We supply landing gear to a large maker of ready-built model airplanes, who reopens our price every year. For its 8 kg models we need an electric retract: a unit in the wing that swings one wheel leg up and down on command from the receiver.

1. Mounting: it sits on two rails 30 mm apart, held by four screws on 41 mm across by 31 mm along. Holes 4.2 mm, countersunk to 6.6 mm. The seat is 57 mm wide and 48 mm long.
2. Room: at most 105 mm long without the lead, 35 mm below the rails' face, and 6 mm above it with the leg up.
3. Movement: 90 degrees, folding toward the lead's end. With the leg down, its centreline is within 3 mm of the middle of the screw pattern.
4. Strut: existing struts have a 5 mm socket, 20 mm deep, with two opposed screws 9.5 mm from its mouth. Include whatever joins them to the unit.
5. Lifting: 0.93 kg at 200 mm from the pivot, within 6 s at 6 V. Torque 1.82 N m at 6 V and 2.02 N m at 7.4 V.
6. Holding: the leg stays up or down with power off. It carries 78 N along the leg and, on landing, 78 N across it at the wheel, 200 mm out, in the plane of swing and sideways.
7. Electrical: 4.8 to 7.4 V from the receiver, 1 to 2 ms pulse, three-way plug at 2.54 mm, 300 mm lead. At most 12 W at 6 V. A blocked leg must not burn the unit out on any of these supplies.
8. Mass: 110 g complete.
9. Use: outdoors, from grass, in damp and summer heat.
10. Volume and cost: 20,000 a year, at 9.50 dollars each ex works.
11. Maker: a plastics moulder and small die caster with hand assembly. No tool may have more than two slides, and no unit may need its end positions set by hand.

## Design

**What the leg asks of the drive, and of the lock**

Two loads matter, and they differ by a factor of more than eight. Lifting takes 0.93 kg × 9.81 × 0.2 m = 1.82 N m. A landing puts 78 N × 0.2 m = 15.6 N m on the same pivot. If the gears carry both, they must be sized for the second. So the drive only moves the leg, and something else has to hold it.

A worm on the pivot is the compact answer, but its teeth then take the landing. I prefer a lead screw whose nut works in a fork on the trunnion, the block that carries the leg. With the screw 12 mm below the pivot, the nut swings the fork 45 degrees either way in about 24 mm. A plain slot still isn't enough: at 45 degrees the lever is 24 mm, so a landing pushes 15.6 / 0.024 = 650 N along the screw. Small 3 x 8 mm thrust bearings are good for 590 N static.

So I extend the stroke to 30 mm. In the last few millimetres at each end, the nut slides between a flat of the fork and a pad of the case. The flats lie parallel to the screw, so a landing that would fold the leg squeezes the nut and doesn't push it along. No power is needed.

**Fitting it between the rails**

The nut is 20 mm wide, because its ends run in the side walls. A motor beside it, even with its 12 mm side across, makes 32 mm before I add any wall, against 30 mm between the rails. Under the fork is no better: the tips swing down to 27.6 mm below the rails' face, and a 12 mm motor and a 1.7 mm wall make 41 mm against 35. The motor therefore goes in line with the screw. That makes the case 92.2 mm long and leaves its bottom free for a 0.8 mm board.

The pivot sits 5 mm toward the lead from the middle of the mounting holes, and the leg's axis is 6 mm off the pivot. With the leg down it stands 1 mm from the middle of the pattern. The weight along the leg then turns the trunnion onto the end wall of its window with only 78 N × 6 mm = 0.47 N m.

**Thrust from a small motor**

The fork's shortest lever is 12 mm, at mid stroke, so 2.02 N m needs 168 N, and a few per cent more with friction in fork and pivot. I rate the nut at 180 N. An M4 x 0.7 screw with greased friction of 0.12 needs about 0.067 N m for that, bearings included. A bought 030 gearmotor at 50:1 stalls at 0.175 N m on 6 V, so it draws about 1.25 A at the rated thrust. The lead angle is 3.6 degrees, well under the friction angle, so the nut can't turn the screw back.

Lifting the real leg asks about 134 N at its worst angle, friction included, or 0.05 N m. The motor then turns at 600 × (1 − 0.05 / 0.175) = 429 rpm, which is 5.0 mm/s. Even if that load lasted the whole 30 mm, it would take 6.0 s; as it falls off toward both ends, I estimate 5.3 s.

The board limits the current to 2 A, which is about 300 N of thrust, and stops the motor after half a second above 1.6 A. The threshold is below the limit because on 4.8 V a hot, blocked motor doesn't reach 2 A.

The gearbox takes no thrust. Its D shaft slides in a socket in the screw's head, and a bearing at each end of the screw passes the push to the case. Screw and bearings float 0.3 mm, so the nut meets its slots before it can bend the screw.

**Where the landing goes**

The locked nut meets the fork's flats about 15.7 mm from the pivot: 15.6 / 0.0157 = 990 N, or about 500 N on each end. The zinc flat touches over about 2.9 x 1.7 mm, which gives 100 MPa. If the switch stops the nut at its earliest, 14.3 mm, only about 1 mm touches, and that makes about 175 MPa, against some 220 MPa at which die cast zinc yields. The pad lies right under the flat, so the brass nut is mostly squeezed. A rib round each slot's end carries the load up the wall, and gussets with a 6 mm foot radius pass it to the flange. A landing from the other side presses the trunnion on the window's end wall, about 8.6 mm from the pivot, with 15.6 / 0.0086 = 1,800 N.

A sideways landing pulls on the two ends of the 5 mm pivot pin. Their seats are about 18 mm apart, so each takes about 850 N, or 63 MPa on the nylon.

**Two halves and one casting**

The case is glass-filled nylon, PA6-GF30. Aluminium of the same walls weighs twice as much, about 30 g more, and breaks the 110 g limit. I split the case down the middle. In a one-piece tub the blind pivot bores and the pads would face inward, where a slide from outside can't reach them. In a half, the main core forms them with the guide slot and both stops, so the lock's fit comes from one piece of steel. One slide per half forms the flange's face and holes. Walls have 1 degree of draft and ribs 0.6.

The trunnion is die cast zinc, nickel plated. Milling it from aluminium would save weight, but the fork and pockets would take machine time on 20,000 pieces, and 9.50 dollars doesn't allow that. Only its holes are machined. The same price makes me run the nut directly in the nylon without steel wear plates. With 1.82 N m at the end of the swing, each slot carries 38 N on about 6 mm², or 6 MPa. How fast greased nylon wears under that is to be tested; if too fast, the slots need the plates.

The screw is headed from stainless wire with its socket and then thread rolled. The nut is turned brass. The leg pin is spring steel 51CrV4, hardened and tempered to 48 HRC, because a landing takes hardened C45 to its yield. It is baked after nickel plating, so that hydrogen doesn't make it brittle. Gearmotor, bearings, dowel, screws, switches, plugs and lead are bought.

**Ends that set themselves**

Two switches on the board are pressed by the nut. A notch in each board edge sits on a key in the case and places them. Measured from the pivot, the leg is locked with the nut at 13.3 mm, the switch closes at 14.8 mm and the slot's end stops the nut at 16 mm. Nobody adjusts anything.

**Putting it together**

The switches, motor socket and lead are soldered to the board first. The board slides into the base half, and a block moulded on the lead drops into a pocket that takes any pull. The lead runs under the motor, and no wire crosses a moving joint. Bearing, screw, nut and second bearing go onto the gearmotor's shaft, and this drive is laid in with the nut at mid stroke. The trunnion, with its three set screws in, enters through the window, and the pivot pin is pushed through it and pressed into the base half. The cover's two pegs engage before the inner seats do, and five screws close it. For service the same screws come out and the cover is pulled off the pivot pin. The motor unplugs, but the drive comes out only after pin and trunnion.

**Check against the brief**

- Mounting: met. The flange is 51 x 43 mm on a seat of 57 x 48, its 4.2 mm holes, sunk to 6.6, lie 41 x 31 mm apart, and the gussets span 29.4 mm of the 30 between the rails.
- Room: met, with 92.2 mm of 105 long, 31 of 35 below and 5 of 6 above.
- Movement: met, 90 degrees toward the lead's end, with the leg 1 mm from the middle, of 3 allowed.
- Strut: met by the pin, which is 4.98 mm thick and stands 20 mm out, with two flats for the strut's screws 9.5 mm from the mouth.
- Torque: met by calculation. 2.02 N m needs 168 N plus friction, and the motor gives about 240 N on 6 V before its 1.6 A cut-off.
- Time: 5.3 s estimated against 6 s, to be tested.
- Holding without power, and 78 N along the leg: met. The flats can't push the nut along, and the 78 N put 0.47 / 0.0086 = 55 N on the end wall and, together with that push, about 48 N, or 3.5 MPa, on each pivot seat, where nylon bears some 110 MPa.
- Landing across the leg: not met for repeated landings; a single one is to be tested, on the lock, on the window's end wall and sideways on the pivot pin's seats, and without margin. At the bore's mouth the pin sees 78 N × 181.6 mm / 12.1 mm³ = 1,170 MPa, about the yield of hardened C45. The spring steel yields at about 1,400 MPa, a fifth higher, so the pin springs back; how many landings it lasts, with its flats as notches, is to be worked out and tested. If too few, it needs a stronger steel, or a thicker pin and socket, which the buyer must be asked for. In the case I estimate just over 100 MPa at the slots' ends and a gusset's foot, against some 110 MPa for nylon in room air. This is a limit load, not one to repeat, yet landings do repeat, and nylon is weaker in damp summer heat than in room air. The nylon must therefore be thicker at the slots' ends and the gussets' feet, by an amount still to be worked out for damp heat and repeated landings, within the 6 g that the mass limit leaves and the 30 mm between the rails. The model that follows doesn't have this yet, and it holds up the release.
- Plug and 300 mm lead: met.
- Supply, pulse and 12 W: to be tested with the board's circuit and program; its chips are not drawn. The 2 A limit gives 2 × 6 = 12 W, which leaves nothing for the board's own 5 mA or the limit's tolerance, so it must be set lower, yet above 1.6 A. The blocked-leg cut-off is to be tested too, also at 4.8 V.
- Mass: not settled, to be added up again with the thicker nylon and weighed. The pieces add up to about 95 g, and the lead's wires, the board's chips and the grease to about 3 g. That makes the 98 g of the unit's specification, and the leg pin adds 6 g: 104 g in all as drawn, against 110 g.
- Grass, damp and heat: to be tested. The window is open and nothing is sealed, so the board needs a protective lacquer, which isn't specified yet. Damp may loosen the pivot pin's press fit, but the floors of its blind bores keep it in.
- Cost: not costed, so the 9.50 dollars stay open until pieces, bought parts and assembly are priced. The cast trunnion, the bare nylon slots and the bought gearmotor serve it.
- Slides and setting: met, with two slides on the trunnion's die, one on each case mould, and no adjustment.

design.py (build123d, millimetres) builds the pieces and their assembly, and ends with product, the parts list, where each made piece names the folder of its shop programs. Its other words: bodies: what moves as one, the first standing still; joins: how the copies of a body hold; joints: a tree, each at 0 in the pose drawn; stops: copies that meet at the end of a range; couples: gears, screws, belts and cables; followers: pushed along until they touch; cables: drawn only; order: each copy with the way it comes from, and how far; show: about six seconds of the product at work; stands: false if it is held, hung or bolted down; mounted: what a wall, door or bench holds; beside: lies by the product; pushed: stays until it is moved on; part_of: the larger machine; carries: the load of its use; yearly: how many are made in a year; spec: the ratings, loads, sizes and flows of such a product; drives: what moves each axis; tools: tool points with their payload; unit: two parts of one bought reducer or screw. Part 1 of 2:

FILE: design.py
"""Servoless electric landing gear retract, 8 kg class, drawn with the leg up and locked.

A gearmotor turns a lead screw. The cross-pin nut on it runs in slots of the case and swings the trunnion by its
fork. At each end of the stroke the nut slides between a flat of the fork and a pad of the case, which locks the leg,
and presses a limit switch. The screw floats between two thrust bearings and takes no side load.
"""

import math
from functools import cache

from build123d import *


# ---- Case. x runs from the lead to the flange; a "depth" is measured from the seam at y = 0.
DRAFT, RIB_DRAFT = 1, 0.6
CASE_LENGTH, CASE_DEPTH, ROOM_DEPTH = 92.2, 10.2, 7.5
FLANGE_LENGTH, FLANGE_WIDTH, FLANGE_T, FLANGE_R = 43, 51, 2.5, 3.5
FLANGE_FAR_DRAFT = 3
MOUNT_Z = 31  # the face that lies on the wing's rails
FLANGE_Z = MOUNT_Z + FLANGE_T
NEAR_X, FAR_X = -FLANGE_LENGTH / 2, FLANGE_LENGTH / 2
END_X = FAR_X - CASE_LENGTH
MOUNT_ALONG, MOUNT_ACROSS, MOUNT_HOLE, MOUNT_SINK = 31, 41, 4.2, 6.6
BAND_X, BAND_STEP = (-11.2, 3.2), 0.2  # shallow band across the flange's face
LUG_R, LUG_WIDTH, LUG_EDGE, LUG_NOTCH = 2.5, 2.9, 0.4, 1.4
WINDOW_X, WINDOW_CHAMFER, RUN_OUT_X, RUN_OUT_R = (-26.5, 8), 1.7, -17, 4
# The flange seats on rails 30 apart. Rails that hug the body, 21 apart, need a notch for each gusset and pivot boss.
GUSSET_T, GUSSET_OUT, GUSSET_DOWN = 1.8, 4.5, 4
FAR_GUSSET_X = 9
GUSSET_FOOT_R = 6  # blends each gusset into the wall, where the lock's load passes to the flange
NECK_R = 8  # sweep from the side walls down to the motor housing
TUBE_Z, TUBE_END_Z, TUBE_END_R = 19, 3.5, 7
KEEL_X, KEEL_R = -58, 2.5  # the bottom is flat from here to the far end
WALL, END_WALL, FAR_WALL = 1.7, 2, 2.5
STOP_Z, STOP_SETBACK = 29.5, 1.5  # the leg-down stop ends here, and the wall steps back from the swing
LEDGE_X, LEDGE_T = (-24.5, -22, -19.8), 1.1  # leg-up stop: foot, crest, inner face; height of that face
CASE_SCREWS = [(-66.3, 14.9), (-27, 5.8), (-26, 16.7), (16.8, 4.4), (16.8, 26.5)]  # x, z
SCREW_D, SCREW_LENGTH, SCREW_HEAD_D, SCREW_HEAD_H = 2, 16, 3.8, 1.66
SCREW_SEAT, SCREW_CLEAR, SCREW_PILOT, SCREW_RECESS = 8.5, 2.2, 1.6, 4.1
BOSS_R = 2.2
# The pegs are in their holes before the motor's flats, bearings, nut, pivot pin or board meet their seats
PEGS, PEG_D, PEG_LENGTH, PEG_BOSS_R = [(-33.3, 17.1), (19.3, 19)], 1.8, 6, 1.8
RIB_T = 1.4
SEAT_PLAY = 0.2  # round the gearmotor and the board, twice the moulding's tolerance
LEAD_IN = 0.4  # of seats, grooves and slots
# One core forms the pivot's hole, the slot's floor and both stops, and is fitted to close the lock to this
LOCK_PLAY = 0.02

# ---- Trunnion, about its pivot: u along x, w along z.
PIVOT_X, PIVOT_Z = -5, 23
BLOCK_U, BLOCK_W, BLOCK_DEPTH = (-16.4, 5.3), (-1, 13), 7.2
BORE_W, BORE_D, BORE_LENGTH = 6, 5, 19  # takes the standard 5 mm leg pin
BOSS_D, BOSS_LENGTH, BOSS_FILLET = 11, 2, 0.9
BOSS_U = BLOCK_U[0] - BOSS_LENGTH
TOP_SCREW_U, SIDE_SCREW_U = BOSS_U + 15, -12.5
SET_D, SET_LENGTH, SET_SINK = 3, 4, 3.6
PIVOT_D, PIVOT_LENGTH = 5, 22  # ISO 2338 dowel
PIVOT_PLAY, PIVOT_GRIP = 0.03, 0.05  # it runs in the reamed trunnion and is pressed into both halves
PIVOT_END_ROOM, PIVOT_FLOOR = 0.4, 1.5  # its bores are blind, and their floors keep it in
PIVOT_BORE_DEPTH = PIVOT_LENGTH / 2 + PIVOT_END_ROOM
PIVOT_BOSS_R, PIVOT_BOSS_FILLET = 4.5, 0.8  # on each side wall, under the flange
HUB_R, HUB_DEPTH, HUB_W = 4.2, 7.35, -4.8
RIM, WEB_DEPTH, BARREL_R, SIDE_BOSS_R = 1.5, 2.6, 4.2, 2.8  # side pockets
GAP_DEPTH, WITNESS_STEP, GAP_SETBACK = 3.6, 0.1, 0.3  # half the gap between the cheeks; its slide marks the top
LEVER = 12  # pivot to screw
LOCK_U, SLOT_ROOT, ENTRY_R = 17.2, 11.8, 1.5  # a prong's tip; centre of the slot's bottom; slot to flat
FORK_PLAY, FLAT_PLAY = 0.4, 0.03  # of the nut in the slot, and under the locking flats
LAND_DEPTH = 6.7  # the slot's land ends here, 2.9 wide
PRONG_BACK = [(LOCK_U, -6.5), (15.5, -3.5), (10.4, 1.6)]
HEEL_U = -6.5
SWING, SWING_SECONDS = 90, 5.3  # lock to lock at 6 V, lifting the rated leg

# ---- Drive, all
AXIS_Z = PIVOT_Z - LEVER
STROKE, OVERRUN = 30, 1  # the switches end the stroke; the slots' ends lie this much further
NUT_UP_X = PIVOT_X + STROKE / 2
# The nut's pins are round toward the fork's slot, and flat toward its locking flats and the case.
NUT_LENGTH, NUT_PIN_D, NUT_FLATS, NUT_CORNER_R = 20, 6, 4.5, 1
NUT_BARREL_D, NUT_BARREL_LENGTH = 7, 6.8
SLOT_FLOOR, SLOT_PLAY = AXIS_Z - NUT_FLATS / 2 - LOCK_PLAY, 0.15  # the play lies above the nut, away from the lock's load
SLOT_U, SLOT_R = STROKE / 2 + OVERRUN + NUT_PIN_D / 2, 1.6  # the slot's ends, from the pivot; their corners
# 78 N across a 200 mm leg put 500 N on each pin: 100 MPa on the zinc flat, 35 on pad and slot, 60 of bending in the brass.
LOCK_PAD_U, LOCK_PAD_DEPTH, LOCK_PAD_HEIGHT = (14, 17.5), 4.2, 3.5  # from the pivot, just outside the fork's swing
SLOT_RIB_U, SLOT_RIB_DEPTH, SLOT_RIB_TOP = (18.2, 21), 4.6, 18.5  # from the pivot, between prong and thrust bearing
THREAD_D, PITCH, NUT_SINK = 4, 0.7, 4.4
THREAD_BLANK = THREAD_D - 0.65 * PITCH
HEAD_X, HEAD_D, HEAD_LENGTH, SOCKET_DEPTH = -25, 6, 4.5, 3.2  # the screw's head; x of its underside
HEAD_ROOM = 0.5  # round the head, where it passes the case screw's boss
THREAD_Z, TIP_LENGTH, TIP_PLAY = (0.9, 39.8), 3.3, 0.02  # along the screw, from the head
# Thrust ball bearing F3-8M, 590 N static: one behind the head, one on the tip. The drive pushes with 300 N at most.
BEARING_BORE, BEARING_D, BEARING_WIDTH, WASHER_T = 3, 8, 3.5, 1
END_FLOAT, SIDE_FLOAT = 0.3, 0.3  # of screw and bearings in the case; sideways it is more than the nut has in its slots
REAR_SEAT_X = HEAD_X - HEAD_LENGTH - BEARING_WIDTH
FAR_SEAT_X = HEAD_X + THREAD_Z[1] + BEARING_WIDTH + END_FLOAT
BULKHEAD_T, BULKHEAD_HOLE, CRADLE_LAND = 2.2, 4.8, 1.3
CHAMFER = 0.3
GEARBOX_X, RATIO = -35.5, 50
GEARBOX_W, GEARBOX_H, GEARBOX_LENGTH = 12, 10, 9
MOTOR_W, MOTOR_H, CAN_LENGTH = 15.5, 12, 18.6  # 030 size
SHAFT_D, SHAFT_FLAT, SHAFT_LENGTH, SHAFT_PLAY = 3, 1, 9, 0.08  # 3 mm D shaft, 2.5 over the flat
TERMINAL_DEPTH, TERMINAL_LENGTH = 4.5, 1.8
MOTOR_REAR_X = GEARBOX_X - GEARBOX_LENGTH - CAN_LENGTH
CRADLE_X = (-50.5, -58)

BOARD_X, BOARD_WIDTH, BOARD_T, BOARD_Z, BOARD_R = (-48.7, 14.2), 16.8, 0.8, 2.2, 1
BOARD_TOP = BOARD_Z + BOARD_T
KEY_X, KEY_R = -16, 1  # a notch in each edge sits on a key of the case and sets the switches along the stroke
PAD_X, PAD_HOLE, TAIL_ROOM = -46.7, 0.8, 1
PAD_Y = {"ground": -2.2, "supply": 0, "signal": 2.2}
HEADER_X, HEADER_Y, HEADER_SIZE, HEADER_PITCH = -40.2, 1.9, (6.75, 6.1, 2), 1.5  # Pico-Lock, for the motor's plug
HEADER_MOUTH = 3.35  # from its origin; it faces the cover
MOTOR_PLUG_SIZE, MOTOR_PLUG_OUT = (4.8, 5, 1.3), 1
SWITCH_SIZE, SWITCH_TRAVEL, PLUNGER_GUIDE = (3, 6, 3.8), 1.5, 1.3
PLUNGER_R, PLUNGER_Y = 0.7, -1.8  # the domed plunger stands beside the screw
# From the pivot: the leg is locked with the nut at 13.3 mm, a switch closes at 14.8 (14.3 to 15.5 with 0.35 in height
# and 0.15 in length against it), and the slot ends at 16.
PLUNGER_U, PLUNGER_RISE = 17.4, 1.3  # from the pivot; above the underside of the nut's barrel
PLUNGER_Z = AXIS_Z - NUT_BARREL_D / 2 + PLUNGER_RISE  # tip of a free plunger
TOUCH_R = NUT_BARREL_D / 2 + PLUNGER_R
PLUNGER_PRESS = PLUNGER_RISE - TOUCH_R + math.sqrt(TOUCH_R**2 - (PLUNGER_U - STROKE / 2) ** 2)
SWITCH_X = [PIVOT_X + s * PLUNGER_U for s in (1, -1)]  # leg up, leg down

# ---- Leg pin: it comes loose with the unit, and the modeller fits it together with the strut
# Hardened and tempered to 48 HRC: 78 N across a 200 mm leg put 1,170 MPa on it at the bore's mouth.
PIN_D, PIN_LENGTH, PIN_FLAT_DEPTH = 4.98, 39, 0.5
PIN_STRUT_FLAT, PIN_FLAT_LENGTH = 28.5, 6  # middle of the two flats for the strut's screws, from the inner end

# ---- Lead
WIRE_D, MOTOR_WIRE_D, LEAD_Z = 1.15, 0.8, 5.9
RELIEF_X, RELIEF_Z, RELIEF_WIDTH = (-68.6, -66.8), (4.8, 7.6), 6.4  # moulded on the lead; it bears on the end wall
PLUG_SIZE, PLUG_PITCH = (14, 7.9, 2.6), 2.54  # JR servo plug
PLUG_REAR, PLUG_HEADING, PLUG_LEAN = (-82.4, -23.6), 143.5, 10

FOOT = (Align.CENTER, Align.CENTER, Align.MIN)
HANG = (Align.CENTER, Align.CENTER, Align.MAX)


def tan(degrees):
    return math.tan(math.radians(degrees))


def side(depth=0.0):
    """Sketch plane (x, z) at that depth on the -y side; its normal points outward."""
    return Plane.XZ.offset(depth)


def span(x0, x1, z0, z1, r=0.0):
    """A rectangular face between limits, its corners rounded by r."""
    face = Face.make_rect(x1 - x0, z1 - z0)
    face = face.fillet_2d(r, face.vertices()) if r else face
    return face.moved(Location(((x0 + x1) / 2, (z0 + z1) / 2)))


def outline(corners):
    """A face through corners (x, y) or (x, y, radius)."""
    face = Face(Wire.make_polygon([c[:2] for c in corners]))
    for x, y, r in (c for c in corners if len(c) == 3):
        face = face.fillet_2d(r, [face.vertices().sort_by_distance((x, y, 0))[0]])
    return face if face.normal_at().Z > 0 else -face


def drafted(face, start, end, angle):
    """A side-view outline drawn from one depth to another, narrowing by the draft angle as it goes."""
    solid = Solid.extrude(side(start) * face, (0, start - end, 0))
    flanks = [f for f in solid.faces() if abs(f.normal_at().Y) < 0.5]
    return solid.draft(flanks, side(start), angle if end > start else -angle)


def turned(profile):
    """A solid of revolution about z through (radius, z) corners."""
    return Solid.revolve(Plane.XZ * outline(profile), 360, Axis.Z)


def on_axis(x):
    """Puts a piece's z axis along the lead screw, its origin at x."""
    return Location((x, 0, AXIS_Z), (0, 90, 0))


# ------------------------------------------------------------------------------------------------ case
def keel(depth, lift, end_r, box_r):
    """The bottom and side of a half: flat under the board, rising and rounding toward the lead."""
    sections = []
    for x, floor, r in ((END_X - 0.01, TUBE_END_Z, end_r), (KEEL_X, 0, box_r), (FAR_X + 1, 0, box_r)):
        z = floor + lift
        corners = [(0, z), (0, FLANGE_Z + 9), (-depth, FLANGE_Z + 9), (-depth, z + depth * tan(DRAFT), r)]
        sections.append((Plane.YZ.offset(x) * outline(corners)).outer_wire())
    rising = Solid.make_loft(sections[:2], ruled=True)
    return rising + Solid.extrude(Face(sections[1]), (FAR_X + 1 - KEEL_X, 0, 0))


def flange_slab(top):
    """The flange's plan from its underside, which has a little draft, up to that height."""
    half = FLANGE_WIDTH / 2
    with BuildPart() as slab:
        with BuildSketch(Plane.XY.offset(MOUNT_Z - 1)):
            add(outline([(NEAR_X, 0), (NEAR_X + half * tan(DRAFT), -half, FLANGE_R),
                         (FAR_X - half * tan(FLANGE_FAR_DRAFT), -half, FLANGE_R), (FAR_X, 0)]))
        extrude(amount=top - MOUNT_Z + 1)
        split(bisect_by=Plane((0, -CASE_DEPTH, MOUNT_Z), z_dir=(0, tan(RIB_DRAFT), 1)))
    return slab.part


@cache
def case_skin():
    """The outside of the -y half, before window and room are cut."""
    half = FLANGE_WIDTH / 2
    with BuildPart() as skin:
        # Body: side view, then bottom
        add(drafted(outline([(END_X, -2), (FAR_X + 2, -2), (FAR_X + 2, FLANGE_Z - 1), (NEAR_X, FLANGE_Z - 1),
                             (NEAR_X, TUBE_Z, NECK_R), (END_X, TUBE_Z)]), 0, CASE_DEPTH + 1, DRAFT))
        add(keel(CASE_DEPTH, 0, TUBE_END_R, KEEL_R), mode=Mode.INTERSECT)
        add(flange_slab(FLANGE_Z))
        # Gussets under the flange
        foot = MOUNT_Z - GUSSET_DOWN - GUSSET_FOOT_R / 2
        for x in (NEAR_X, FAR_GUSSET_X):
            with BuildPart():
                add(drafted(span(x, x + GUSSET_T + 0.4, foot - 2, MOUNT_Z + 1), 0, half, DRAFT))
                with BuildSketch(Plane.YZ.offset(x - 1)):
                    add(outline([(1 - CASE_DEPTH, MOUNT_Z + 0.4), (-CASE_DEPTH - 1.1 * GUSSET_OUT, MOUNT_Z + 0.4),
                                 (-CASE_DEPTH, MOUNT_Z - GUSSET_DOWN, GUSSET_FOOT_R), (-CASE_DEPTH, foot), (1 - CASE_DEPTH, foot)]))
                extrude(amount=GUSSET_T + 2, mode=Mode.INTERSECT)
        # Boss over the end of the pivot pin
        with BuildSketch(side(CASE_DEPTH)):
            with Locations((PIVOT_X, PIVOT_Z)):
                Circle(PIVOT_BOSS_R)
        extrude(amount=PIVOT_BORE_DEPTH + PIVOT_FLOOR - CASE_DEPTH, taper=2 * DRAFT)
        fillet(skin.edges(Select.LAST).filter_by(GeomType.CIRCLE), PIVOT_BOSS_FILLET)
        # The far face falls back from the seam
        split(bisect_by=Plane((FAR_X, 0, 0), z_dir=(-1, tan(FLANGE_FAR_DRAFT), 0)))
        # Band across the flange's face, and the half-round lug on its edge
        with BuildSketch(side()):
            with Locations((sum(BAND_X) / 2, FLANGE_Z - BAND_STEP)):
                Trapezoid(BAND_X[1] - BAND_X[0] + 0.6, 2 * BAND_STEP, 35, rotation=180, align=(Align.CENTER, Align.MAX))
        extrude(amount=half + 1, mode=Mode.SUBTRACT)
        with BuildPart() as lug:
            with BuildSketch(side(ROOM_DEPTH - 1)):
                with Locations((BAND_X[0], FLANGE_Z - 2 * BAND_STEP)):
                    Circle(LUG_R)
            extrude(amount=LUG_WIDTH + 1)
            fillet(lug.faces().sort_by(Axis.Y)[0].edges(), LUG_EDGE)
            split(bisect_by=Plane.XY.offset(FLANGE_Z - 1))
            with Locations((BAND_X[0] + CHAMFER, -ROOM_DEPTH - LUG_NOTCH, FLANGE_Z - BAND_STEP)):
                Box(LUG_R, LUG_WIDTH, LUG_R, align=Align.MIN, mode=Mode.SUBTRACT)
    return skin.part


def case_ribs():
    """Bosses and ribs that stand on the side wall, as side-view outlines"""
    top, over_board = TUBE_Z + 1, BOARD_TOP + SEAT_PLAY
    (rear_x, rear_z), (low_x, low_z), (high_x, high_z), (far_x, far_low), (_, far_high) = CASE_SCREWS
    far_peg_z = PEGS[1][1]
    bulkhead_x, cradle_r = REAR_SEAT_X - BULKHEAD_T, BEARING_D / 2 + SIDE_FLOAT + 0.05
    rear_land, far_land = REAR_SEAT_X + CRADLE_LAND, FAR_SEAT_X - CRADLE_LAND
    relief_x, relief_z = RELIEF_X[1] + SEAT_PLAY, RELIEF_Z[1] + SEAT_PLAY
    return [
        span(END_X - 3, rear_x + BOSS_R, rear_z - BOSS_R, top + 3, BOSS_R),
        span(relief_x, relief_x + RIB_T, 0, relief_z + 0.5),  # pocket of the strain relief: behind, above
        span(END_X, relief_x + RIB_T, relief_z, relief_z + RIB_T, 0.5),
        span(rear_x, MOTOR_REAR_X + 1, AXIS_Z + 3, AXIS_Z + 3 + RIB_T),  # rear stop of the gearmotor
        *[span(x - RIB_T / 2, x + RIB_T / 2, 0, AXIS_Z) for x in CRADLE_X],  # it lies between these and the top wall
        span(bulkhead_x, REAR_SEAT_X, over_board, top, 0.5),  # bulkhead, and the rear bearing's cradle: above, beside, below
        span(bulkhead_x + 1, rear_land, AXIS_Z + cradle_r, top),
        span(bulkhead_x + 1, rear_land, AXIS_Z - RIB_T / 2, AXIS_Z + RIB_T / 2),
        span(bulkhead_x + 1, rear_land, AXIS_Z - cradle_r - RIB_T, AXIS_Z - cradle_r),
        span(low_x - BOSS_R, low_x + BOSS_R, low_z - BOSS_R, low_z + BOSS_R, BOSS_R - 0.2),
        span(high_x - BOSS_R, high_x + BOSS_R, high_z - BOSS_R, TUBE_Z - 0.5, 1.8),
        span(far_x - BOSS_R, FAR_X + 3, -3, far_low + BOSS_R, BOSS_R),
        span(far_x - BOSS_R, FAR_X + 3, far_high - BOSS_R, far_high + BOSS_R, BOSS_R - 0.2),
        span(FAR_SEAT_X, FAR_X + 3, far_low, far_peg_z),  # far bearing's seat, and its cradle: above (with the peg), beside
        span(far_land, FAR_X + 3, AXIS_Z + cradle_r, far_peg_z + PEG_BOSS_R, 0.5),
        span(far_land, FAR_X + 3, AXIS_Z - RIB_T / 2, AXIS_Z + RIB_T / 2),
    ]


def bearing_seat(x, way):
    """Room for a thrust bearing that bears on the face at x and lies that way from it, with a lead-in at the seam."""
    r = BEARING_D / 2 + SIDE_FLOAT
    with BuildPart() as seat:
        with Locations(on_axis(x + way * BEARING_WIDTH / 2)):
            Cylinder(r, BEARING_WIDTH)
        with BuildSketch(Plane.XY.offset(AXIS_Z)):
            add(outline([(x - way * LEAD_IN, 0), (x + way * LEAD_IN, -4 * LEAD_IN), (x + way * LEAD_IN, 0)]))
        extrude(amount=r - LEAD_IN, both=True)
        split(bisect_by=side())
    return seat.part


def nut_slot(grow=0.0):
    """Side view of the nut's guide slot, grown all round."""
    return span(PIVOT_X - SLOT_U - grow, PIVOT_X + SLOT_U + grow, SLOT_FLOOR - grow,
                SLOT_FLOOR + NUT_FLATS + SLOT_PLAY + grow, SLOT_R + grow)


def slot_rib(s):
    """Carries the lock's load from the pad round the slot's end to the wall above it"""
    (front, back), pad, foot = SLOT_RIB_U, sum(LOCK_PAD_U) / 2, SLOT_FLOOR - LOCK_PAD_HEIGHT
    corners = [(pad, foot), (back, foot, 0.5), (back, SLOT_RIB_TOP, 0.5), (front, SLOT_RIB_TOP, 0.5), (front, AXIS_Z), (pad, AXIS_Z)]
    with BuildSketch() as rib:
        add(outline([(PIVOT_X + s * u, *rest) for u, *rest in corners]))
        add(nut_slot(), mode=Mode.SUBTRACT)
    return drafted(rib.face(), ROOM_DEPTH + CHAMFER, SLOT_RIB_DEPTH, RIB_DRAFT)


def lock_pad(s):
    """What the locked nut lies on, right under the fork's cheek. Its top carries on the slot's floor."""
    x0, x1 = sorted(PIVOT_X + s * u for u in LOCK_PAD_U)
    with BuildPart() as pad:
        add(drafted(span(x0, x1, SLOT_FLOOR - LOCK_PAD_HEIGHT, SLOT_FLOOR, 0.5), ROOM_DEPTH + CHAMFER, LOCK_PAD_DEPTH, RIB_DRAFT))
        chamfer(pad.faces().sort_by(Axis.Y)[-1].edges(), CHAMFER)
    return pad.part


@cache
def case_room():
    """All that the mould's core takes out of the -y half."""
    foot, crest, inner = LEDGE_X
    ceiling, ledge_top = TUBE_Z - WALL, PIVOT_Z + BLOCK_W[0] - LOCK_PLAY
    stop_x = WINDOW_X[1] + LOCK_PLAY
    shield = stop_x + STOP_SETBACK
    ledge_under = [(inner, ledge_top - LEDGE_T, 0.5), (inner - (ledge_top - LEDGE_T - ceiling) - 1, ceiling - 1)]
    floor = keel(ROOM_DEPTH, WALL, TUBE_END_R - END_WALL, 0.5)
    with BuildPart() as room:
        # Motor room, fork room and window
        add(drafted(outline([
            (END_X + END_WALL, -2), (FAR_X - FAR_WALL, -2), (FAR_X - FAR_WALL, MOUNT_Z, 0.8),
            (stop_x + WALL, MOUNT_Z, 0.6), (shield + WALL, STOP_Z - 1.5, 2), (shield + WALL, PIVOT_Z, 0.6),
            (shield, PIVOT_Z, 0.6), (shield, STOP_Z - 2, 2),
            (stop_x, STOP_Z, 0.5), (stop_x, FLANGE_Z + 8), (WINDOW_X[0], FLANGE_Z + 8), (WINDOW_X[0], TUBE_Z), (foot, TUBE_Z),
            (crest, ledge_top), (inner, ledge_top, 0.3), *ledge_under,
            (WINDOW_X[0], ceiling), (END_X + END_WALL, ceiling)]), 0, ROOM_DEPTH + 1, DRAFT))
        add(floor, mode=Mode.INTERSECT)
        for rib in case_ribs():
            add(drafted(rib, ROOM_DEPTH + 0.5, -1, RIB_DRAFT), mode=Mode.SUBTRACT)
        # The gearmotor floats in its cradle and lines itself up on the screw; its round side leads it in
        high = MOTOR_H / 2 + SEAT_PLAY
        add(drafted(span(MOTOR_REAR_X - SEAT_PLAY, GEARBOX_X - LEAD_IN, AXIS_Z - high, AXIS_Z + high),
                    0, MOTOR_W / 2 + SEAT_PLAY, RIB_DRAFT))
        # The lead passes the ribs under it, and leaves by a rounded mouth that opens toward the seam
        with BuildPart():
            with BuildSketch(side()):
                add(span(RELIEF_X[1], CRADLE_X[0] + RIB_T, 0, LEAD_Z + WIRE_D))
            extrude(amount=2 * WIRE_D)
            add(floor, mode=Mode.INTERSECT)
        mouth = [(END_X + END_WALL + 1, WIRE_D / 2 + 0.3), (END_X + 0.7, WIRE_D / 2 + 0.3, 1), (END_X - 0.3, WIRE_D / 2 + 1)]
        add(drafted(outline([(x, LEAD_Z + s * z, *r) for s in (1, -1) for x, z, *r in mouth[::s]]), 0, 1.5 * WIRE_D + 0.15, 7))
        # Seats of the two thrust bearings, the way for the gearmotor's shaft, and room for the screw's head
        add(bearing_seat(REAR_SEAT_X, 1))
        add(bearing_seat(FAR_SEAT_X, -1))
        with BuildPart():
            with Locations(on_axis(REAR_SEAT_X - BULKHEAD_T / 2)):
                Cylinder(BULKHEAD_HOLE / 2, BULKHEAD_T + 1)
            with Locations(on_axis(HEAD_X - HEAD_LENGTH)):
                Cylinder(HEAD_D / 2 + HEAD_ROOM, HEAD_LENGTH + HEAD_ROOM, align=FOOT)
            split(bisect_by=side())
        # Groove for the board's edge, with its lead-in and its key, and room for the lead's solder joints
        groove = BOARD_WIDTH / 2 + SEAT_PLAY
        with BuildPart():
            with BuildSketch(Plane.YZ.offset(BOARD_X[0] - SEAT_PLAY)):
                low, high, lip = BOARD_Z, BOARD_TOP + SEAT_PLAY, -ROOM_DEPTH - CHAMFER
                add(outline([(lip + 2 * LEAD_IN, low - CHAMFER), (lip, low), (-groove, low), (-groove, high), (lip, high),
                             (lip + 2 * LEAD_IN, high + 2 * CHAMFER)]))
            extrude(amount=BOARD_X[1] - BOARD_X[0] + 2 * SEAT_PLAY)
            for rib in case_ribs():
                add(drafted(rib, ROOM_DEPTH + 0.5, -1, RIB_DRAFT), mode=Mode.SUBTRACT)
            with Locations((KEY_X, -groove, BOARD_Z)):
                Cylinder(KEY_R - 0.05, 4 * BOARD_T, mode=Mode.SUBTRACT)
        with BuildSketch(Plane.YZ.offset(GEARBOX_X)):  # lead-in under the bulkhead and the screw boss beside it
            add(outline([(0, BOARD_TOP), (0, BOARD_TOP + 2 * LEAD_IN), (-4 * LEAD_IN, BOARD_TOP)]))
        extrude(amount=HEAD_X - GEARBOX_X)
        add(drafted(span(PAD_X - 1.5, PAD_X + 1.5, BOARD_Z - TAIL_ROOM, BOARD_Z, 0.4), 0, PAD_Y["signal"] + 1.5, DRAFT))
        # The nut's guide slot, through the side wall
        for grow, start, end, taper in ((0, ROOM_DEPTH - 1, CASE_DEPTH, 0), (LEAD_IN, ROOM_DEPTH - 0.1, ROOM_DEPTH + CHAMFER, 45)):
            with BuildSketch(side(start)):
                add(nut_slot(grow))
            extrude(amount=end - start, taper=taper)
        # The pivot's blind bore, with its lead-in
        r = (PIVOT_D - PIVOT_GRIP) / 2
        with Locations(Location((PIVOT_X, 0, PIVOT_Z), (90, 0, 0))):
            add(turned([(0, ROOM_DEPTH), (r + SEAT_PLAY, ROOM_DEPTH), (r, ROOM_DEPTH + CHAMFER),
                        (r, PIVOT_BORE_DEPTH, CHAMFER), (0, PIVOT_BORE_DEPTH)]))
        for s in (1, -1):
            add(lock_pad(s), mode=Mode.SUBTRACT)
            add(slot_rib(s), mode=Mode.SUBTRACT)
    return room.part


@cache
def case_shell():
    """What both halves share, on the -y side."""
    with BuildPart() as shell:
        add(case_skin())
        add(case_room(), mode=Mode.SUBTRACT)
        # Chamfer along the window, from the near edge; it runs out before the lug
        edge, down = ROOM_DEPTH + WINDOW_CHAMFER, WINDOW_CHAMFER + 1
        with BuildSketch(Plane.YZ.offset(NEAR_X - 1)):
            add(outline([(down - edge, FLANGE_Z), (-edge, FLANGE_Z), (down - edge, FLANGE_Z - down)]))
        extrude(amount=RUN_OUT_X - NEAR_X + 1, mode=Mode.SUBTRACT)
        with Locations((RUN_OUT_X, RUN_OUT_R - edge, FLANGE_Z)):
            Cone(RUN_OUT_R - down, RUN_OUT_R, down, align=HANG, mode=Mode.SUBTRACT)
        with Locations(*[(x, -MOUNT_ACROSS / 2, FLANGE_Z) for x in (-MOUNT_ALONG / 2, MOUNT_ALONG / 2)]):
            CounterSinkHole(MOUNT_HOLE / 2, MOUNT_SINK / 2, FLANGE_T + 0.5, 90)
    return shell.part


def make_cover_half():
    """The half that takes the screws' heads and carries the pegs."""
    with BuildPart() as half:
        add(case_shell())
        with Locations(side(CASE_DEPTH)):
            with Locations(*CASE_SCREWS):
                CounterBoreHole(SCREW_CLEAR / 2, SCREW_RECESS / 2, CASE_DEPTH - SCREW_SEAT, CASE_DEPTH + 1)
        r = PEG_D / 2
        with Locations(*[Location((x, 0, z), (-90, 0, 0)) for x, z in PEGS]):
            add(turned([(0, -0.5), (r, -0.5), (r - 0.05, PEG_LENGTH - 2 * LEAD_IN), (r - LEAD_IN, PEG_LENGTH), (0, PEG_LENGTH)]))
    return half.part


def make_base_half():
    """The half that board and drive are laid into; the screws form their threads in it."""
    pilot_depth = SCREW_LENGTH - SCREW_SEAT + 1
    with BuildPart() as half:
        add(case_shell().mirror(Plane.XZ))
        with Locations(side()):
            with Locations(*CASE_SCREWS):
                CounterSinkHole(SCREW_PILOT / 2, SCREW_CLEAR / 2, pilot_depth, 60)
            with Locations(*PEGS):
                CounterSinkHole(PEG_D / 2 + 0.05, PEG_D / 2 + 0.25, pilot_depth, 60)
        with BuildSketch(side()):  # the far peg's hole is a slot, so that the halves may shrink differently
            with Locations(PEGS[1]):
                SlotCenterToCenter(SEAT_PLAY, PEG_D + 0.14)
        extrude(amount=-PEG_LENGTH - 0.5, mode=Mode.SUBTRACT)
    return half.part


# -------------------------------------------------------------------------------------------- trunnion
def both_prongs(corners):
    """Corners of one prong, then those of the other: they mirror each other about the slot, which lies at 45 degrees."""
    return corners + [(-w, -u, *radius) for u, w, *radius in corners[::-1]]


def fork_outline():
    """Side view of block and fork, before the slot is cut."""
    back = [*[(u, w, 2) for u, w in PRONG_BACK[::-1]], (LOCK_U, -LEVER)]
    return outline([(BLOCK_U[0] - 1, BLOCK_W[0]), (BLOCK_U[0] - 1, BLOCK_W[1]), (BLOCK_U[1], BLOCK_W[1], 0.4),
                    *both_prongs(back), (HEEL_U, BLOCK_W[0], 1)])


def fork_slot():
    """The slot and the two locking flats. The nut bears on a short land without draft; outside it they open."""
    r = (NUT_PIN_D + FORK_PLAY) / 2
    flat_w, across, root = NUT_FLATS / 2 + FLAT_PLAY - LEVER, r / math.sqrt(2), (SLOT_ROOT - r) / math.sqrt(2)
    return outline(both_prongs([
        (LOCK_U + 1, -LEVER - 1), (LOCK_U + 1, flat_w + 1 + CHAMFER), (LOCK_U - CHAMFER, flat_w, 0.3),
        (2 * across - flat_w, flat_w, ENTRY_R), (root + across, across - root, r - 0.05)]))


def cheek_gap(reach=30):
    """The room between the cheeks, for the nut and the screw; it widens downward for its slide."""
    top = BLOCK_W[1] + 1
    with BuildPart() as gap:
        with BuildSketch(side()):
            add(outline([(BLOCK_U[1] - GAP_SETBACK, top), (HUB_R + 0.3, HUB_W, 3), (HEEL_U - 1.5, HUB_W),
                         (HEEL_U - 2, -reach), (reach, -reach), (reach - 1, top)]))
        extrude(amount=BLOCK_DEPTH, both=True)
        narrow, wide = GAP_DEPTH - 0.2, GAP_DEPTH - 0.2 + (top + reach) * tan(DRAFT)
        with BuildSketch(Plane.YZ):
            add(outline([(-narrow, top), (narrow, top), (wide, -reach), (-wide, -reach)]))
        extrude(amount=reach + 1, both=True, mode=Mode.INTERSECT)
        cheeks = [f for f in gap.faces() if abs(f.normal_at().Y) > 0.9]
        fillet([e for f in cheeks for e in f.edges() if e.center().Z > 1 - reach], 0.4)
    return gap.part


@cache
def trunnion_casting():
    """The trunnion as die cast, without its holes."""
    along_bore = Location((BOSS_U, 0, BORE_W), (0, 90, 0))
    with BuildPart() as casting:
        add(drafted(fork_outline(), 0, BLOCK_DEPTH, DRAFT))
        split(bisect_by=Plane.YZ.offset(BLOCK_U[0]))  # the bore's slide forms the front face
        with BuildSketch(side()):
            add(fork_slot())
        extrude(amount=BLOCK_DEPTH + 1, mode=Mode.SUBTRACT)
        add(drafted(fork_slot(), LAND_DEPTH, BLOCK_DEPTH + 0.1, -10 * DRAFT), mode=Mode.SUBTRACT)
        # Witness line along the top face
        top = BLOCK_W[1] - GAP_DEPTH * tan(DRAFT)
        with BuildSketch(Plane.YZ):
            add(outline([(0.3 - GAP_DEPTH, top + WITNESS_STEP), (-GAP_DEPTH - 0.3, top - WITNESS_STEP),
                         (-GAP_DEPTH - 5.3, top - WITNESS_STEP - 5 * tan(DRAFT)), (-GAP_DEPTH - 5.3, top + 1)]))
        extrude(amount=-BOSS_U, both=True, mode=Mode.SUBTRACT)
        # Side pocket round the bore's barrel, the hub and the set screw's boss
        with BuildPart(mode=Mode.SUBTRACT) as pocket:
            add(drafted(span(BLOCK_U[0] + RIM, BLOCK_U[1] - RIM - 0.3, BLOCK_W[0] + RIM, BLOCK_W[1] - RIM, 1),
                        BLOCK_DEPTH + 0.1, WEB_DEPTH, 2.5 * DRAFT))
            with Locations(along_bore):
                Cylinder(BARREL_R, 60, mode=Mode.SUBTRACT)
            hub = span(-HUB_R, 2 * HUB_R, -2 * HUB_R, HUB_R - 0.1, HUB_R - 0.2)
            boss = span(BLOCK_U[0] - 4, SIDE_SCREW_U + SIDE_BOSS_R, BORE_W - SIDE_BOSS_R, BORE_W + SIDE_BOSS_R, SIDE_BOSS_R - 0.1)
            for island in (hub, boss):
                add(drafted(island, BLOCK_DEPTH + 1, 0, -2 * DRAFT), mode=Mode.SUBTRACT)
            floors = [f for f in pocket.faces().filter_by(Plane.XZ) if f.center().Y > -WEB_DEPTH - 0.1]
            barrel = [f for f in pocket.faces().filter_by(GeomType.CYLINDER) if math.isclose(f.radius or 0, BARREL_R)]
            fillet(ShapeList(floors + barrel).edges(), 0.35)
        # Thrust ring round the pivot
        with Locations(side()):
            add(turned([(0, BLOCK_DEPTH - 1), (HUB_R - 0.2, BLOCK_DEPTH - 1), (HUB_R - 0.3, HUB_DEPTH), (0, HUB_DEPTH)]))
        mirror(about=Plane.XZ)
        add(cheek_gap(), mode=Mode.SUBTRACT)
        # Boss round the bore
        with BuildSketch(Plane.YZ.offset(BLOCK_U[0])):
            with Locations((0, BORE_W)):
                Circle(BOSS_D / 2 + BOSS_LENGTH * tan(2 * DRAFT))
        extrude(amount=-BOSS_LENGTH, taper=2 * DRAFT)
        rims = casting.edges(Select.LAST).filter_by(GeomType.CIRCLE).sort_by(Axis.X)
        fillet(rims[-1], BOSS_FILLET)
        fillet(casting.faces().sort_by(Axis.X)[0].edges(), CHAMFER)
    return casting.part


SET_SCREW_HOLES = [((TOP_SCREW_U, 0, BLOCK_W[1]), (0, 0, -1)),
                   ((SIDE_SCREW_U, -BLOCK_DEPTH, BORE_W), (0, 1, 0)), ((SIDE_SCREW_U, BLOCK_DEPTH, BORE_W), (0, -1, 0))]


def make_trunnion():
    with BuildPart() as trunnion:
        add(trunnion_casting())
        r = BORE_D / 2
        with Locations(Location((BOSS_U, 0, BORE_W), (0, 90, 0))):  # its floor keeps the leg pin off the drive
            add(turned([(0, 0), (r + CHAMFER, 0), (r, CHAMFER), (r, BORE_LENGTH), (r - 0.1, BORE_LENGTH),
                        (r - 0.1, BORE_LENGTH + 0.5), (0, BORE_LENGTH + 0.5 + (r - 0.1) * tan(31))]), mode=Mode.SUBTRACT)
        for at, along in SET_SCREW_HOLES:
            with Locations(Plane(at, z_dir=-Vector(along))):
                CounterSinkHole(SET_D / 2, SET_SINK / 2, BLOCK_W[1] - BORE_W, 90)
        with Locations(side(HUB_DEPTH)):
            CounterSinkHole((PIVOT_D + PIVOT_PLAY) / 2, PIVOT_D / 2 + CHAMFER, 2 * HUB_DEPTH + 1, 90)
    return trunnion.part


# The flats, from the pin's inner end: (middle, length, side). One for each set screw, two for the strut.
PIN_FLATS = [(BOSS_U + BORE_LENGTH - TOP_SCREW_U, 4.4, (1, 0)),
             *[(BOSS_U + BORE_LENGTH - SIDE_SCREW_U, 4.4, (0, s)) for s in (1, -1)],
             *[(PIN_STRUT_FLAT, PIN_FLAT_LENGTH, (0, s)) for s in (1, -1)]]


def make_leg_pin():
    r = PIN_D / 2
    with BuildPart() as pin:
        Cylinder(r, PIN_LENGTH, align=(Align.CENTER, Align.CENTER, Align.MIN))
        chamfer(pin.edges().filter_by(GeomType.CIRCLE), CHAMFER)
        for middle, length, (x, y) in PIN_FLATS:
            with Locations((x * (2 * r - PIN_FLAT_DEPTH), y * (2 * r - PIN_FLAT_DEPTH), middle)):
                Box(PIN_D, PIN_D, length, mode=Mode.SUBTRACT)
    return pin.part


# ----------------------------------------------------------------------------------------------- drive
def d_section(play):
    """The gearmotor's D shaft, grown by play."""
    with BuildSketch() as section:
        Circle((SHAFT_D + play) / 2)
        split(bisect_by=Plane.YZ.offset(SHAFT_FLAT + play / 2), keep=Keep.BOTTOM)
    return section.sketch


def screw_head():
    """Half section of the lead screw's head, from the axis to the shank."""
    r = HEAD_D / 2
    return [(0, -HEAD_LENGTH), (r - 0.2, -HEAD_LENGTH), (r, 0.2 - HEAD_LENGTH), (r, -0.2), (r - 0.2, 0),
            (THREAD_BLANK / 2 + 0.2, 0), (THREAD_BLANK / 2, 0.2)]


def make_lead_screw():
    """The D shaft slides in its head and takes no thrust; head and tip's shoulder bear on the thrust bearings."""
    blank, crest, tip = THREAD_BLANK / 2, THREAD_D / 2, (BEARING_BORE - TIP_PLAY) / 2
    start, shoulder = THREAD_Z
    end = shoulder + TIP_LENGTH
    with BuildPart() as screw:
        add(turned([*screw_head(), (blank, start), (crest, start), (crest, shoulder), (tip, shoulder),
                    (tip, end - CHAMFER), (tip - CHAMFER, end), (0, end)]))
        extrude(d_section(SHAFT_PLAY).moved(Location((0, 0, -HEAD_LENGTH))), amount=SOCKET_DEPTH, mode=Mode.SUBTRACT)
    return screw.part


def make_drive_nut():
    """A cross pin along z: its ends run in the case, the fork bears next to them, the barrel holds the thread."""
    with BuildPart() as nut:
        Cylinder(NUT_BARREL_D / 2, NUT_BARREL_LENGTH)
        chamfer(nut.edges().filter_by(GeomType.CIRCLE), LEAD_IN)
        with BuildSketch() as pin:
            Circle(NUT_PIN_D / 2)
            Rectangle(NUT_BARREL_D, NUT_FLATS, mode=Mode.INTERSECT)
            fillet([v for v in pin.vertices() if abs(v.Y) > 1], NUT_CORNER_R)
        extrude(amount=NUT_LENGTH / 2, both=True)
        ends = nut.faces().sort_by(Axis.Z)
        chamfer(ends[0].edges() + ends[-1].edges(), CHAMFER)
        with Locations(*[Location((s * NUT_BARREL_D / 2, 0, 0), (0, s * 90, 0)) for s in (1, -1)]):
            CounterSinkHole(THREAD_D / 2, NUT_SINK / 2, NUT_BARREL_D, 90)
    return nut.part


def make_board():
    with BuildPart() as board:
        with BuildSketch():
            add(span(*BOARD_X, -BOARD_WIDTH / 2, BOARD_WIDTH / 2, BOARD_R))
            with Locations(*[(PAD_X, y) for y in PAD_Y.values()]):
                Circle(PAD_HOLE / 2, mode=Mode.SUBTRACT)
            with Locations((KEY_X, BOARD_WIDTH / 2), (KEY_X, -BOARD_WIDTH / 2)):
                Circle(KEY_R, mode=Mode.SUBTRACT)
        extrude(amount=BOARD_T)
    return board.part


# ---------------------------------------------------------------------------------------- bought parts
PLATE_T, PLATE_Z = 0.8, (0, -4.1, -8.2)  # the gearbox's three plates


def make_gearbox():
    with BuildPart() as box:
        with Locations(*[(0, 0, z) for z in PLATE_Z]):
            Box(GEARBOX_H, GEARBOX_W, PLATE_T, align=HANG)
        with Locations((3.7, 4.7), (-3.7, -4.7)):  # pillars
            Cylinder(1, GEARBOX_LENGTH, align=HANG)
        for s, wheels in ((1, ((-6.9, 2.5), (-5.2, 1.2), (-2.9, 2.1))), (-1, ((-5.2, 2.5), (-2.9, 1.6), (-1.1, 1)))):
            with Locations((-2.1 * s, 3.3 * s)):  # cluster gears on their arbors
                Cylinder(0.5, GEARBOX_LENGTH, align=HANG)
                for z, r in wheels:
                    with Locations((0, 0, z)):
                        Cylinder(r, 1, align=HANG)
        Cylinder(2, 0.7, align=FOOT)
        with Locations((0, 0, 0.7)):
            CounterBoreHole(1.3, SHAFT_D / 2 + 0.02, 6, 12)
    return box.part


def make_gearbox_output():
    with BuildPart() as shaft:
        with Locations((0, 0, -5.1)):
            Cylinder(SHAFT_D / 2, 6.1, align=FOOT)
        with Locations((0, 0, -1)):
            Cylinder(2.85, 1.4, align=HANG)
        extrude(d_section(0), amount=SHAFT_LENGTH)
    return shaft.part


def make_motor():
    """Flat-sided can with its magnets, end bell and two terminals."""
    with BuildPart() as can:
        Cylinder(MOTOR_W / 2, CAN_LENGTH, align=HANG)
        Box(MOTOR_H, MOTOR_W, CAN_LENGTH, align=HANG, mode=Mode.INTERSECT)
        fillet(can.faces().sort_by(Axis.Z)[0].edges(), 0.5)
        with Locations((0, 0, -CAN_LENGTH)):
            Cylinder(2.4, 0.8, align=HANG)
            with Locations((0, TERMINAL_DEPTH), (0, -TERMINAL_DEPTH)):
                Box(1.5, 0.3, TERMINAL_LENGTH, align=HANG)
        with Locations((0, 0, -1)):
            Cylinder(5.2, CAN_LENGTH - 2.2, align=HANG, mode=Mode.SUBTRACT)
        Hole(0.77)
    return can.part


def make_motor_rotor():
    with BuildPart() as rotor:
        add(turned([(0, 3.4), (1.2, 3.4), (1.2, 0.2), (0.75, 0.2), (0.75, -1.2), (1.5, -1.2), (1.5, -2), (5, -3), (5, -13),
                    (1.6, -14.5), (1.6, -17.2), (0.75, -17.2), (0.75, -CAN_LENGTH - 0.7), (0, -CAN_LENGTH - 0.7)]))
    return rotor.part


def make_shaft_washer():
    """The thrust bearing's turning washer. Both parts have their origin on the face that bears on the case."""
    with BuildPart() as washer:
        with Locations((0, 0, BEARING_WIDTH)):
            Cylinder(BEARING_D / 2 - 0.1, WASHER_T, align=HANG)
            Hole(BEARING_BORE / 2)
    return washer.part


def make_housing_washer():
    """Its standing washer, with cage and balls as one ring"""
    bore, r, track, top = BEARING_BORE / 2 + 0.1, BEARING_D / 2, (BEARING_BORE + BEARING_D) / 4, BEARING_WIDTH - WASHER_T
    with BuildPart() as washer:
        add(turned([(bore, 0), (r - 0.15, 0), (r, 0.15), (r, WASHER_T), (track + 0.4, WASHER_T), (track + 0.8, BEARING_WIDTH / 2),
                    (track + 0.4, top), (track - 0.4, top), (track - 0.8, BEARING_WIDTH / 2), (track - 0.4, WASHER_T), (bore, WASHER_T)]))
    return washer.part


def make_pivot_pin():
    with BuildPart() as pin:
        Cylinder(PIVOT_D / 2, PIVOT_LENGTH, align=FOOT)
        chamfer(pin.edges().filter_by(GeomType.CIRCLE), PIVOT_D / 10)
    return pin.part


def make_case_screw():
    r, head = SCREW_D / 2, SCREW_HEAD_D / 2
    with BuildPart() as screw:
        add(turned([(0, -SCREW_LENGTH), (0.2, -SCREW_LENGTH), (r, 1.6 - SCREW_LENGTH), (r, 0), (head, 0),
                    (head, SCREW_HEAD_H, 0.8), (0, SCREW_HEAD_H)]))
        with BuildSketch(Plane.XY.offset(SCREW_HEAD_H)):
            Rectangle(2.1, 0.45)
            Rectangle(0.45, 2.1)
        extrude(amount=-1, mode=Mode.SUBTRACT)
    return screw.part


def make_set_screw():
    r = SET_D / 2
    with BuildPart() as screw:
        add(turned([(0, 0), (r, 0), (r, 0.36 - SET_LENGTH), (1.15, -SET_LENGTH), (0, -SET_LENGTH)]))
        with BuildSketch():
            RegularPolygon(0.75, 6, major_radius=False)
        extrude(amount=-1.56, mode=Mode.SUBTRACT)
    return screw.part


def make_limit_switch():
    """Its two solder tags are folded under the body."""
    with BuildPart() as switch:
        Box(*SWITCH_SIZE, align=FOOT)
        with Locations((0, PLUNGER_Y, SWITCH_SIZE[2])):
            Cylinder(PLUNGER_R + 0.05, 1.5, align=HANG, mode=Mode.SUBTRACT)
        with Locations((0, PLUNGER_Y, SWITCH_SIZE[2] - PLUNGER_GUIDE)):  # the plunger's foot runs in here
            Box(2.5, 2 * PLUNGER_R + 0.2, 0.5 + SWITCH_TRAVEL, align=HANG, mode=Mode.SUBTRACT)
    return switch.part


def make_plunger():
    """Origin at its tip. The dome lets the nut press it down from any side."""
    foot = BOARD_TOP + SWITCH_SIZE[2] - PLUNGER_GUIDE - PLUNGER_Z
    with BuildPart() as plunger:
        Cylinder(PLUNGER_R, -foot, align=HANG)
        fillet(plunger.faces().sort_by(Axis.Z)[-1].edges(), PLUNGER_R - 0.01)
        with Locations((0, 0, foot)):
            Box(2.4, 2 * PLUNGER_R + 0.1, 0.5, align=HANG)
    return plunger.part


def make_motor_plug(play=0.0):
    """Origin under the middle of its header. A rib keys it, and a barb on each side locks it."""
    width, length, height = MOTOR_PLUG_SIZE
    rear, low = -HEADER_MOUTH - MOTOR_PLUG_OUT, (HEADER_SIZE[2] - height) / 2
    flank = [(width / 2, rear), (width / 2, rear + 2.2), (width / 2 + 0.3, rear + 2.2), (width / 2, rear + 3.6),
             (width / 2, rear + length - CHAMFER), (width / 2 - CHAMFER, rear + length)]
    with BuildPart() as plug:
        with BuildSketch(Plane.XY.offset(low - play)):
            add(outline(flank + [(-x, y) for x, y in flank[::-1]]))
            if play:
                offset(amount=play, kind=Kind.INTERSECTION)
        extrude(amount=height + 2 * play)
        with Locations((1, rear + length / 2, HEADER_SIZE[2])):
            Box(0.8 + 2 * play, length, low + 0.1, align=HANG)
        if not play:
            with Locations(*[Location((s * HEADER_PITCH / 2, rear, HEADER_SIZE[2] / 2), (90, 0, 0)) for s in (1, -1)]):
                Hole(MOTOR_WIRE_D / 2 + 0.05, 3)
    return plug.part


def make_motor_socket():
    with BuildPart() as socket:
        with Locations((0, -HEADER_MOUTH)):
            Box(*HEADER_SIZE, align=(Align.CENTER, Align.MIN, Align.MIN))
        add(make_motor_plug(play=0.03), mode=Mode.SUBTRACT)
    return socket.part


def make_strain_relief():
    """A block that the lead's maker moulds round the three wires."""
    with BuildPart() as relief:
        with BuildSketch(Plane.YZ.offset(RELIEF_X[0])):
            add(span(-RELIEF_WIDTH / 2, RELIEF_WIDTH / 2, *RELIEF_Z, 0.6))
            with Locations((0, LEAD_Z)):
                SlotOverall(3 * WIRE_D, WIRE_D, mode=Mode.SUBTRACT)
        extrude(amount=RELIEF_X[1] - RELIEF_X[0])
    return relief.part


def make_plug():
    """Three-way JR servo plug; its wires enter at x = 0."""
    length, width, thick = PLUG_SIZE
    with BuildPart() as plug:
        Box(length, width, thick, align=(Align.MIN, Align.CENTER, Align.CENTER))
        chamfer(plug.edges().filter_by(Axis.X).group_by(Axis.Z)[0], 0.5)  # the key
        for y in (-PLUG_PITCH, 0, PLUG_PITCH):
            with Locations((0, y, 0)):
                Box(2 * (length - 1), 1.7, 1.7, mode=Mode.SUBTRACT)
                Box(2 * length, 0.9, 0.9, mode=Mode.SUBTRACT)
            with Locations((length - 4.6, y, thick / 2)):
                Box(2.4, 1.7, 1.2, mode=Mode.SUBTRACT)
    return plug.part


def make_plug_contact():
    with BuildPart() as contact:
        Box(PLUG_SIZE[0] - 3, 1.7, 1.7, align=(Align.MIN, Align.CENTER, Align.CENTER))
        with Locations((PLUG_SIZE[0] - 3, 0)):
            Box(12, 0.7, 0.7, mode=Mode.SUBTRACT)
    return contact.part


# ---------------------------------------------------------------------------------------------- places
AT_PIVOT = Location((PIVOT_X, 0, PIVOT_Z))
SET_SCREW_PLACES = [
    AT_PIVOT * Plane(Vector(at[0], 0, BORE_W) - Vector(along) * (PIN_D / 2 - PIN_FLAT_DEPTH + SET_LENGTH), z_dir=-Vector(along)).location
    for at, along in SET_SCREW_HOLES]
AT_BEARINGS = [on_axis(REAR_SEAT_X), on_axis(FAR_SEAT_X) * Rotation(180, 0, 0)]
AT_HEADER = Location((HEADER_X, HEADER_Y, BOARD_TOP))
PLUG_HIGH = PLUG_SIZE[1] / 2 * math.cos(math.radians(PLUG_LEAN)) + PLUG_SIZE[2] / 2 * math.sin(math.radians(PLUG_LEAN))
AT_PLUG = Location((*PLUG_REAR, PLUG_HIGH), (0, 0, PLUG_HEADING)) * Rotation(90 - PLUG_LEAN, 0, 0)

# The lead's middle line from the case to the plug, hanked and wound round itself, with the way from brown to orange.
FLAT, TILTED, ON_EDGE, ROLLED, WOUND = (0, 1, 0), (0.5, 0.6, -0.6), (0.2, 0.3, -0.9), (0.9, -0.1, -0.4), (-0.8, 0.6, 0)
HANK = [
    ((-75.5, -1.5, 6), (-0.3, 0.6, -0.7)), ((-78, -6, 6), ON_EDGE), ((-77.5, -12, 5.5), TILTED), ((-75.5, -18, 5), TILTED),
    ((-72, -24.5, 5), TILTED), ((-66.5, -31.5, 5), TILTED),
    # long loop
    ((-57.5, -38.5, 6), TILTED), ((-49.5, -43, 5.5), TILTED), ((-41, -46.5, 5), TILTED), ((-36.5, -50.5, 4.5), ON_EDGE),
    ((-38.5, -55, 3.5), ON_EDGE), ((-45, -53.5, 3), TILTED), ((-52, -48.5, 2.5), TILTED), ((-60, -39, 2.5), TILTED),
    ((-69, -29.5, 2), TILTED),
    # loop over the plug
    ((-78, -27, 1.2), FLAT), ((-86, -25, 1.2), FLAT), ((-89.5, -23.5, 4.3), FLAT), ((-86.5, -24, 7.5), FLAT), ((-79, -25.5, 7.5), FLAT),
    ((-70.5, -29.5, 6), (0.4, 0.8, -0.4)),
    # a turn over the hank, and the small loop
    ((-63.5, -32, 3.5), FLAT), ((-59.5, -34, 4.5), WOUND), ((-61, -36.5, 7.5), WOUND), ((-64, -40, 5.5), (-0.6, 0.3, -0.7)),
    ((-62.5, -44.5, 4), ON_EDGE), ((-58, -45.5, 4), ON_EDGE), ((-57, -41, 4), ON_EDGE), ((-61.5, -35.5, 3), ON_EDGE),
    # short loop
    ((-65.5, -29, 2), ROLLED), ((-67.5, -23, 1.8), (1, 0.2, 0)), ((-69, -19.5, 4.5), (1, 0.2, 0)), ((-69, -22.5, 7.2), (1, 0.2, 0)),
    # two turns round the hank
    ((-66, -28.5, 4.5), (0.7, 0.7, 0)), ((-62.5, -32, 5.5), WOUND), ((-65.5, -35, 8.5), WOUND), ((-68.5, -37.5, 4.5), WOUND),
    ((-66, -32, 1.3), WOUND), ((-63.5, -27, 5), WOUND), ((-68, -29.5, 9.3), WOUND), ((-72.5, -32.5, 5.5), WOUND),
    ((-72, -28, 2.5), (-0.6, 0.6, 0.3)), ((-76.5, -24.5, 3.5), (0, 0.6, 0.8)),
]


def along(points):
    """A direction at each point of a smooth run."""
    out = []
    for k, here in enumerate(points):
        before, after = here - points[max(k - 1, 0)], points[min(k + 1, len(points) - 1)] - here
        out.append(sum((v.normalized() / v.length**0.5 for v in (before, after) if v.length), Vector()).normalized())
    return out


def cable(d, finish, points):
    points = [Vector(p) for p in points]
    return {"d": d, "finish": finish, "through": [["frame", list(p), list(way)] for p, way in zip(points, along(points))]}


def lead_wire(k, pad, finish):
    """One wire of the flat lead, k = -1, 0 or 1: from its pad, under the gearmotor and out to its plug contact."""
    y = k * WIRE_D
    inside = [(PAD_X, PAD_Y[pad], BOARD_TOP + WIRE_D / 2), (CRADLE_X[0] + 1, (2 * y + PAD_Y[pad]) / 3, BOARD_TOP + 0.65),
              (CRADLE_X[0] - 3, y, BOARD_TOP + 0.4), (CRADLE_X[1] - 1, y, BOARD_TOP + 0.3), (MOTOR_REAR_X, y, BOARD_TOP + 1.2),
              (RELIEF_X[1] + 1.8, y, LEAD_Z - 0.55), (RELIEF_X[1], y, LEAD_Z), (END_X + END_WALL, y, LEAD_Z), (END_X - 0.5, y, LEAD_Z)]
    middle = [Vector(END_X, 0, LEAD_Z), *[Vector(p) for p, _ in HANK]]
    hank = [p + (Vector(across) - way * way.dot(Vector(across))).normalized() * y
            for p, way, (_, across) in zip(middle[1:], along(middle)[1:], HANK)]
    plug = [(AT_PLUG * Location((x, k * PLUG_PITCH, 0))).position for x in (-1, 2)]
    return cable(WIRE_D, finish, inside + hank + plug)


def motor_wire(s, finish):
    """From the plug to the terminal on side s. Both wires come taped into the can's lower corner, on the cover's side."""
    x, y, z = HEADER_X + s * HEADER_PITCH / 2, HEADER_Y - HEADER_MOUTH - MOTOR_PLUG_OUT, BOARD_TOP + HEADER_SIZE[2] / 2
    tag_x, tag_y = MOTOR_REAR_X - TERMINAL_LENGTH + MOTOR_WIRE_D / 2, s * TERMINAL_DEPTH
    if s < 0:
        way = [(x - 1, -4.8, z), (x - 3.5, -5.9, 4.3), (x - 7, -6.5, 5.7), (CRADLE_X[0] - 1, -6.9, 6.2), (CRADLE_X[1], -7.2, 6.4),
               (MOTOR_REAR_X + 2, -7.2, 6.8), (MOTOR_REAR_X - 0.5, -6.7, 7.9), (tag_x, -5.3, 9.5)]
    else:
        way = [(x - 1.2, -5.5, z), (x - 4.2, -6.8, 4.2), (x - 8.5, -7.05, 5.15), (CRADLE_X[0] - 1, -6.9, 5.35), (CRADLE_X[1], -6.4, 5.3),
               (MOTOR_REAR_X + 1.8, -6.2, 5.5), (MOTOR_REAR_X - 0.5, -5.1, 6.3), (tag_x, -2.8, 7.3), (tag_x, 0.8, 7.5), (tag_x, 3.3, 8.7)]
    return cable(MOTOR_WIRE_D, finish, [(x, y + 1, z), (x, y - 0.2, z), *way, (tag_x, tag_y, AXIS_Z)])
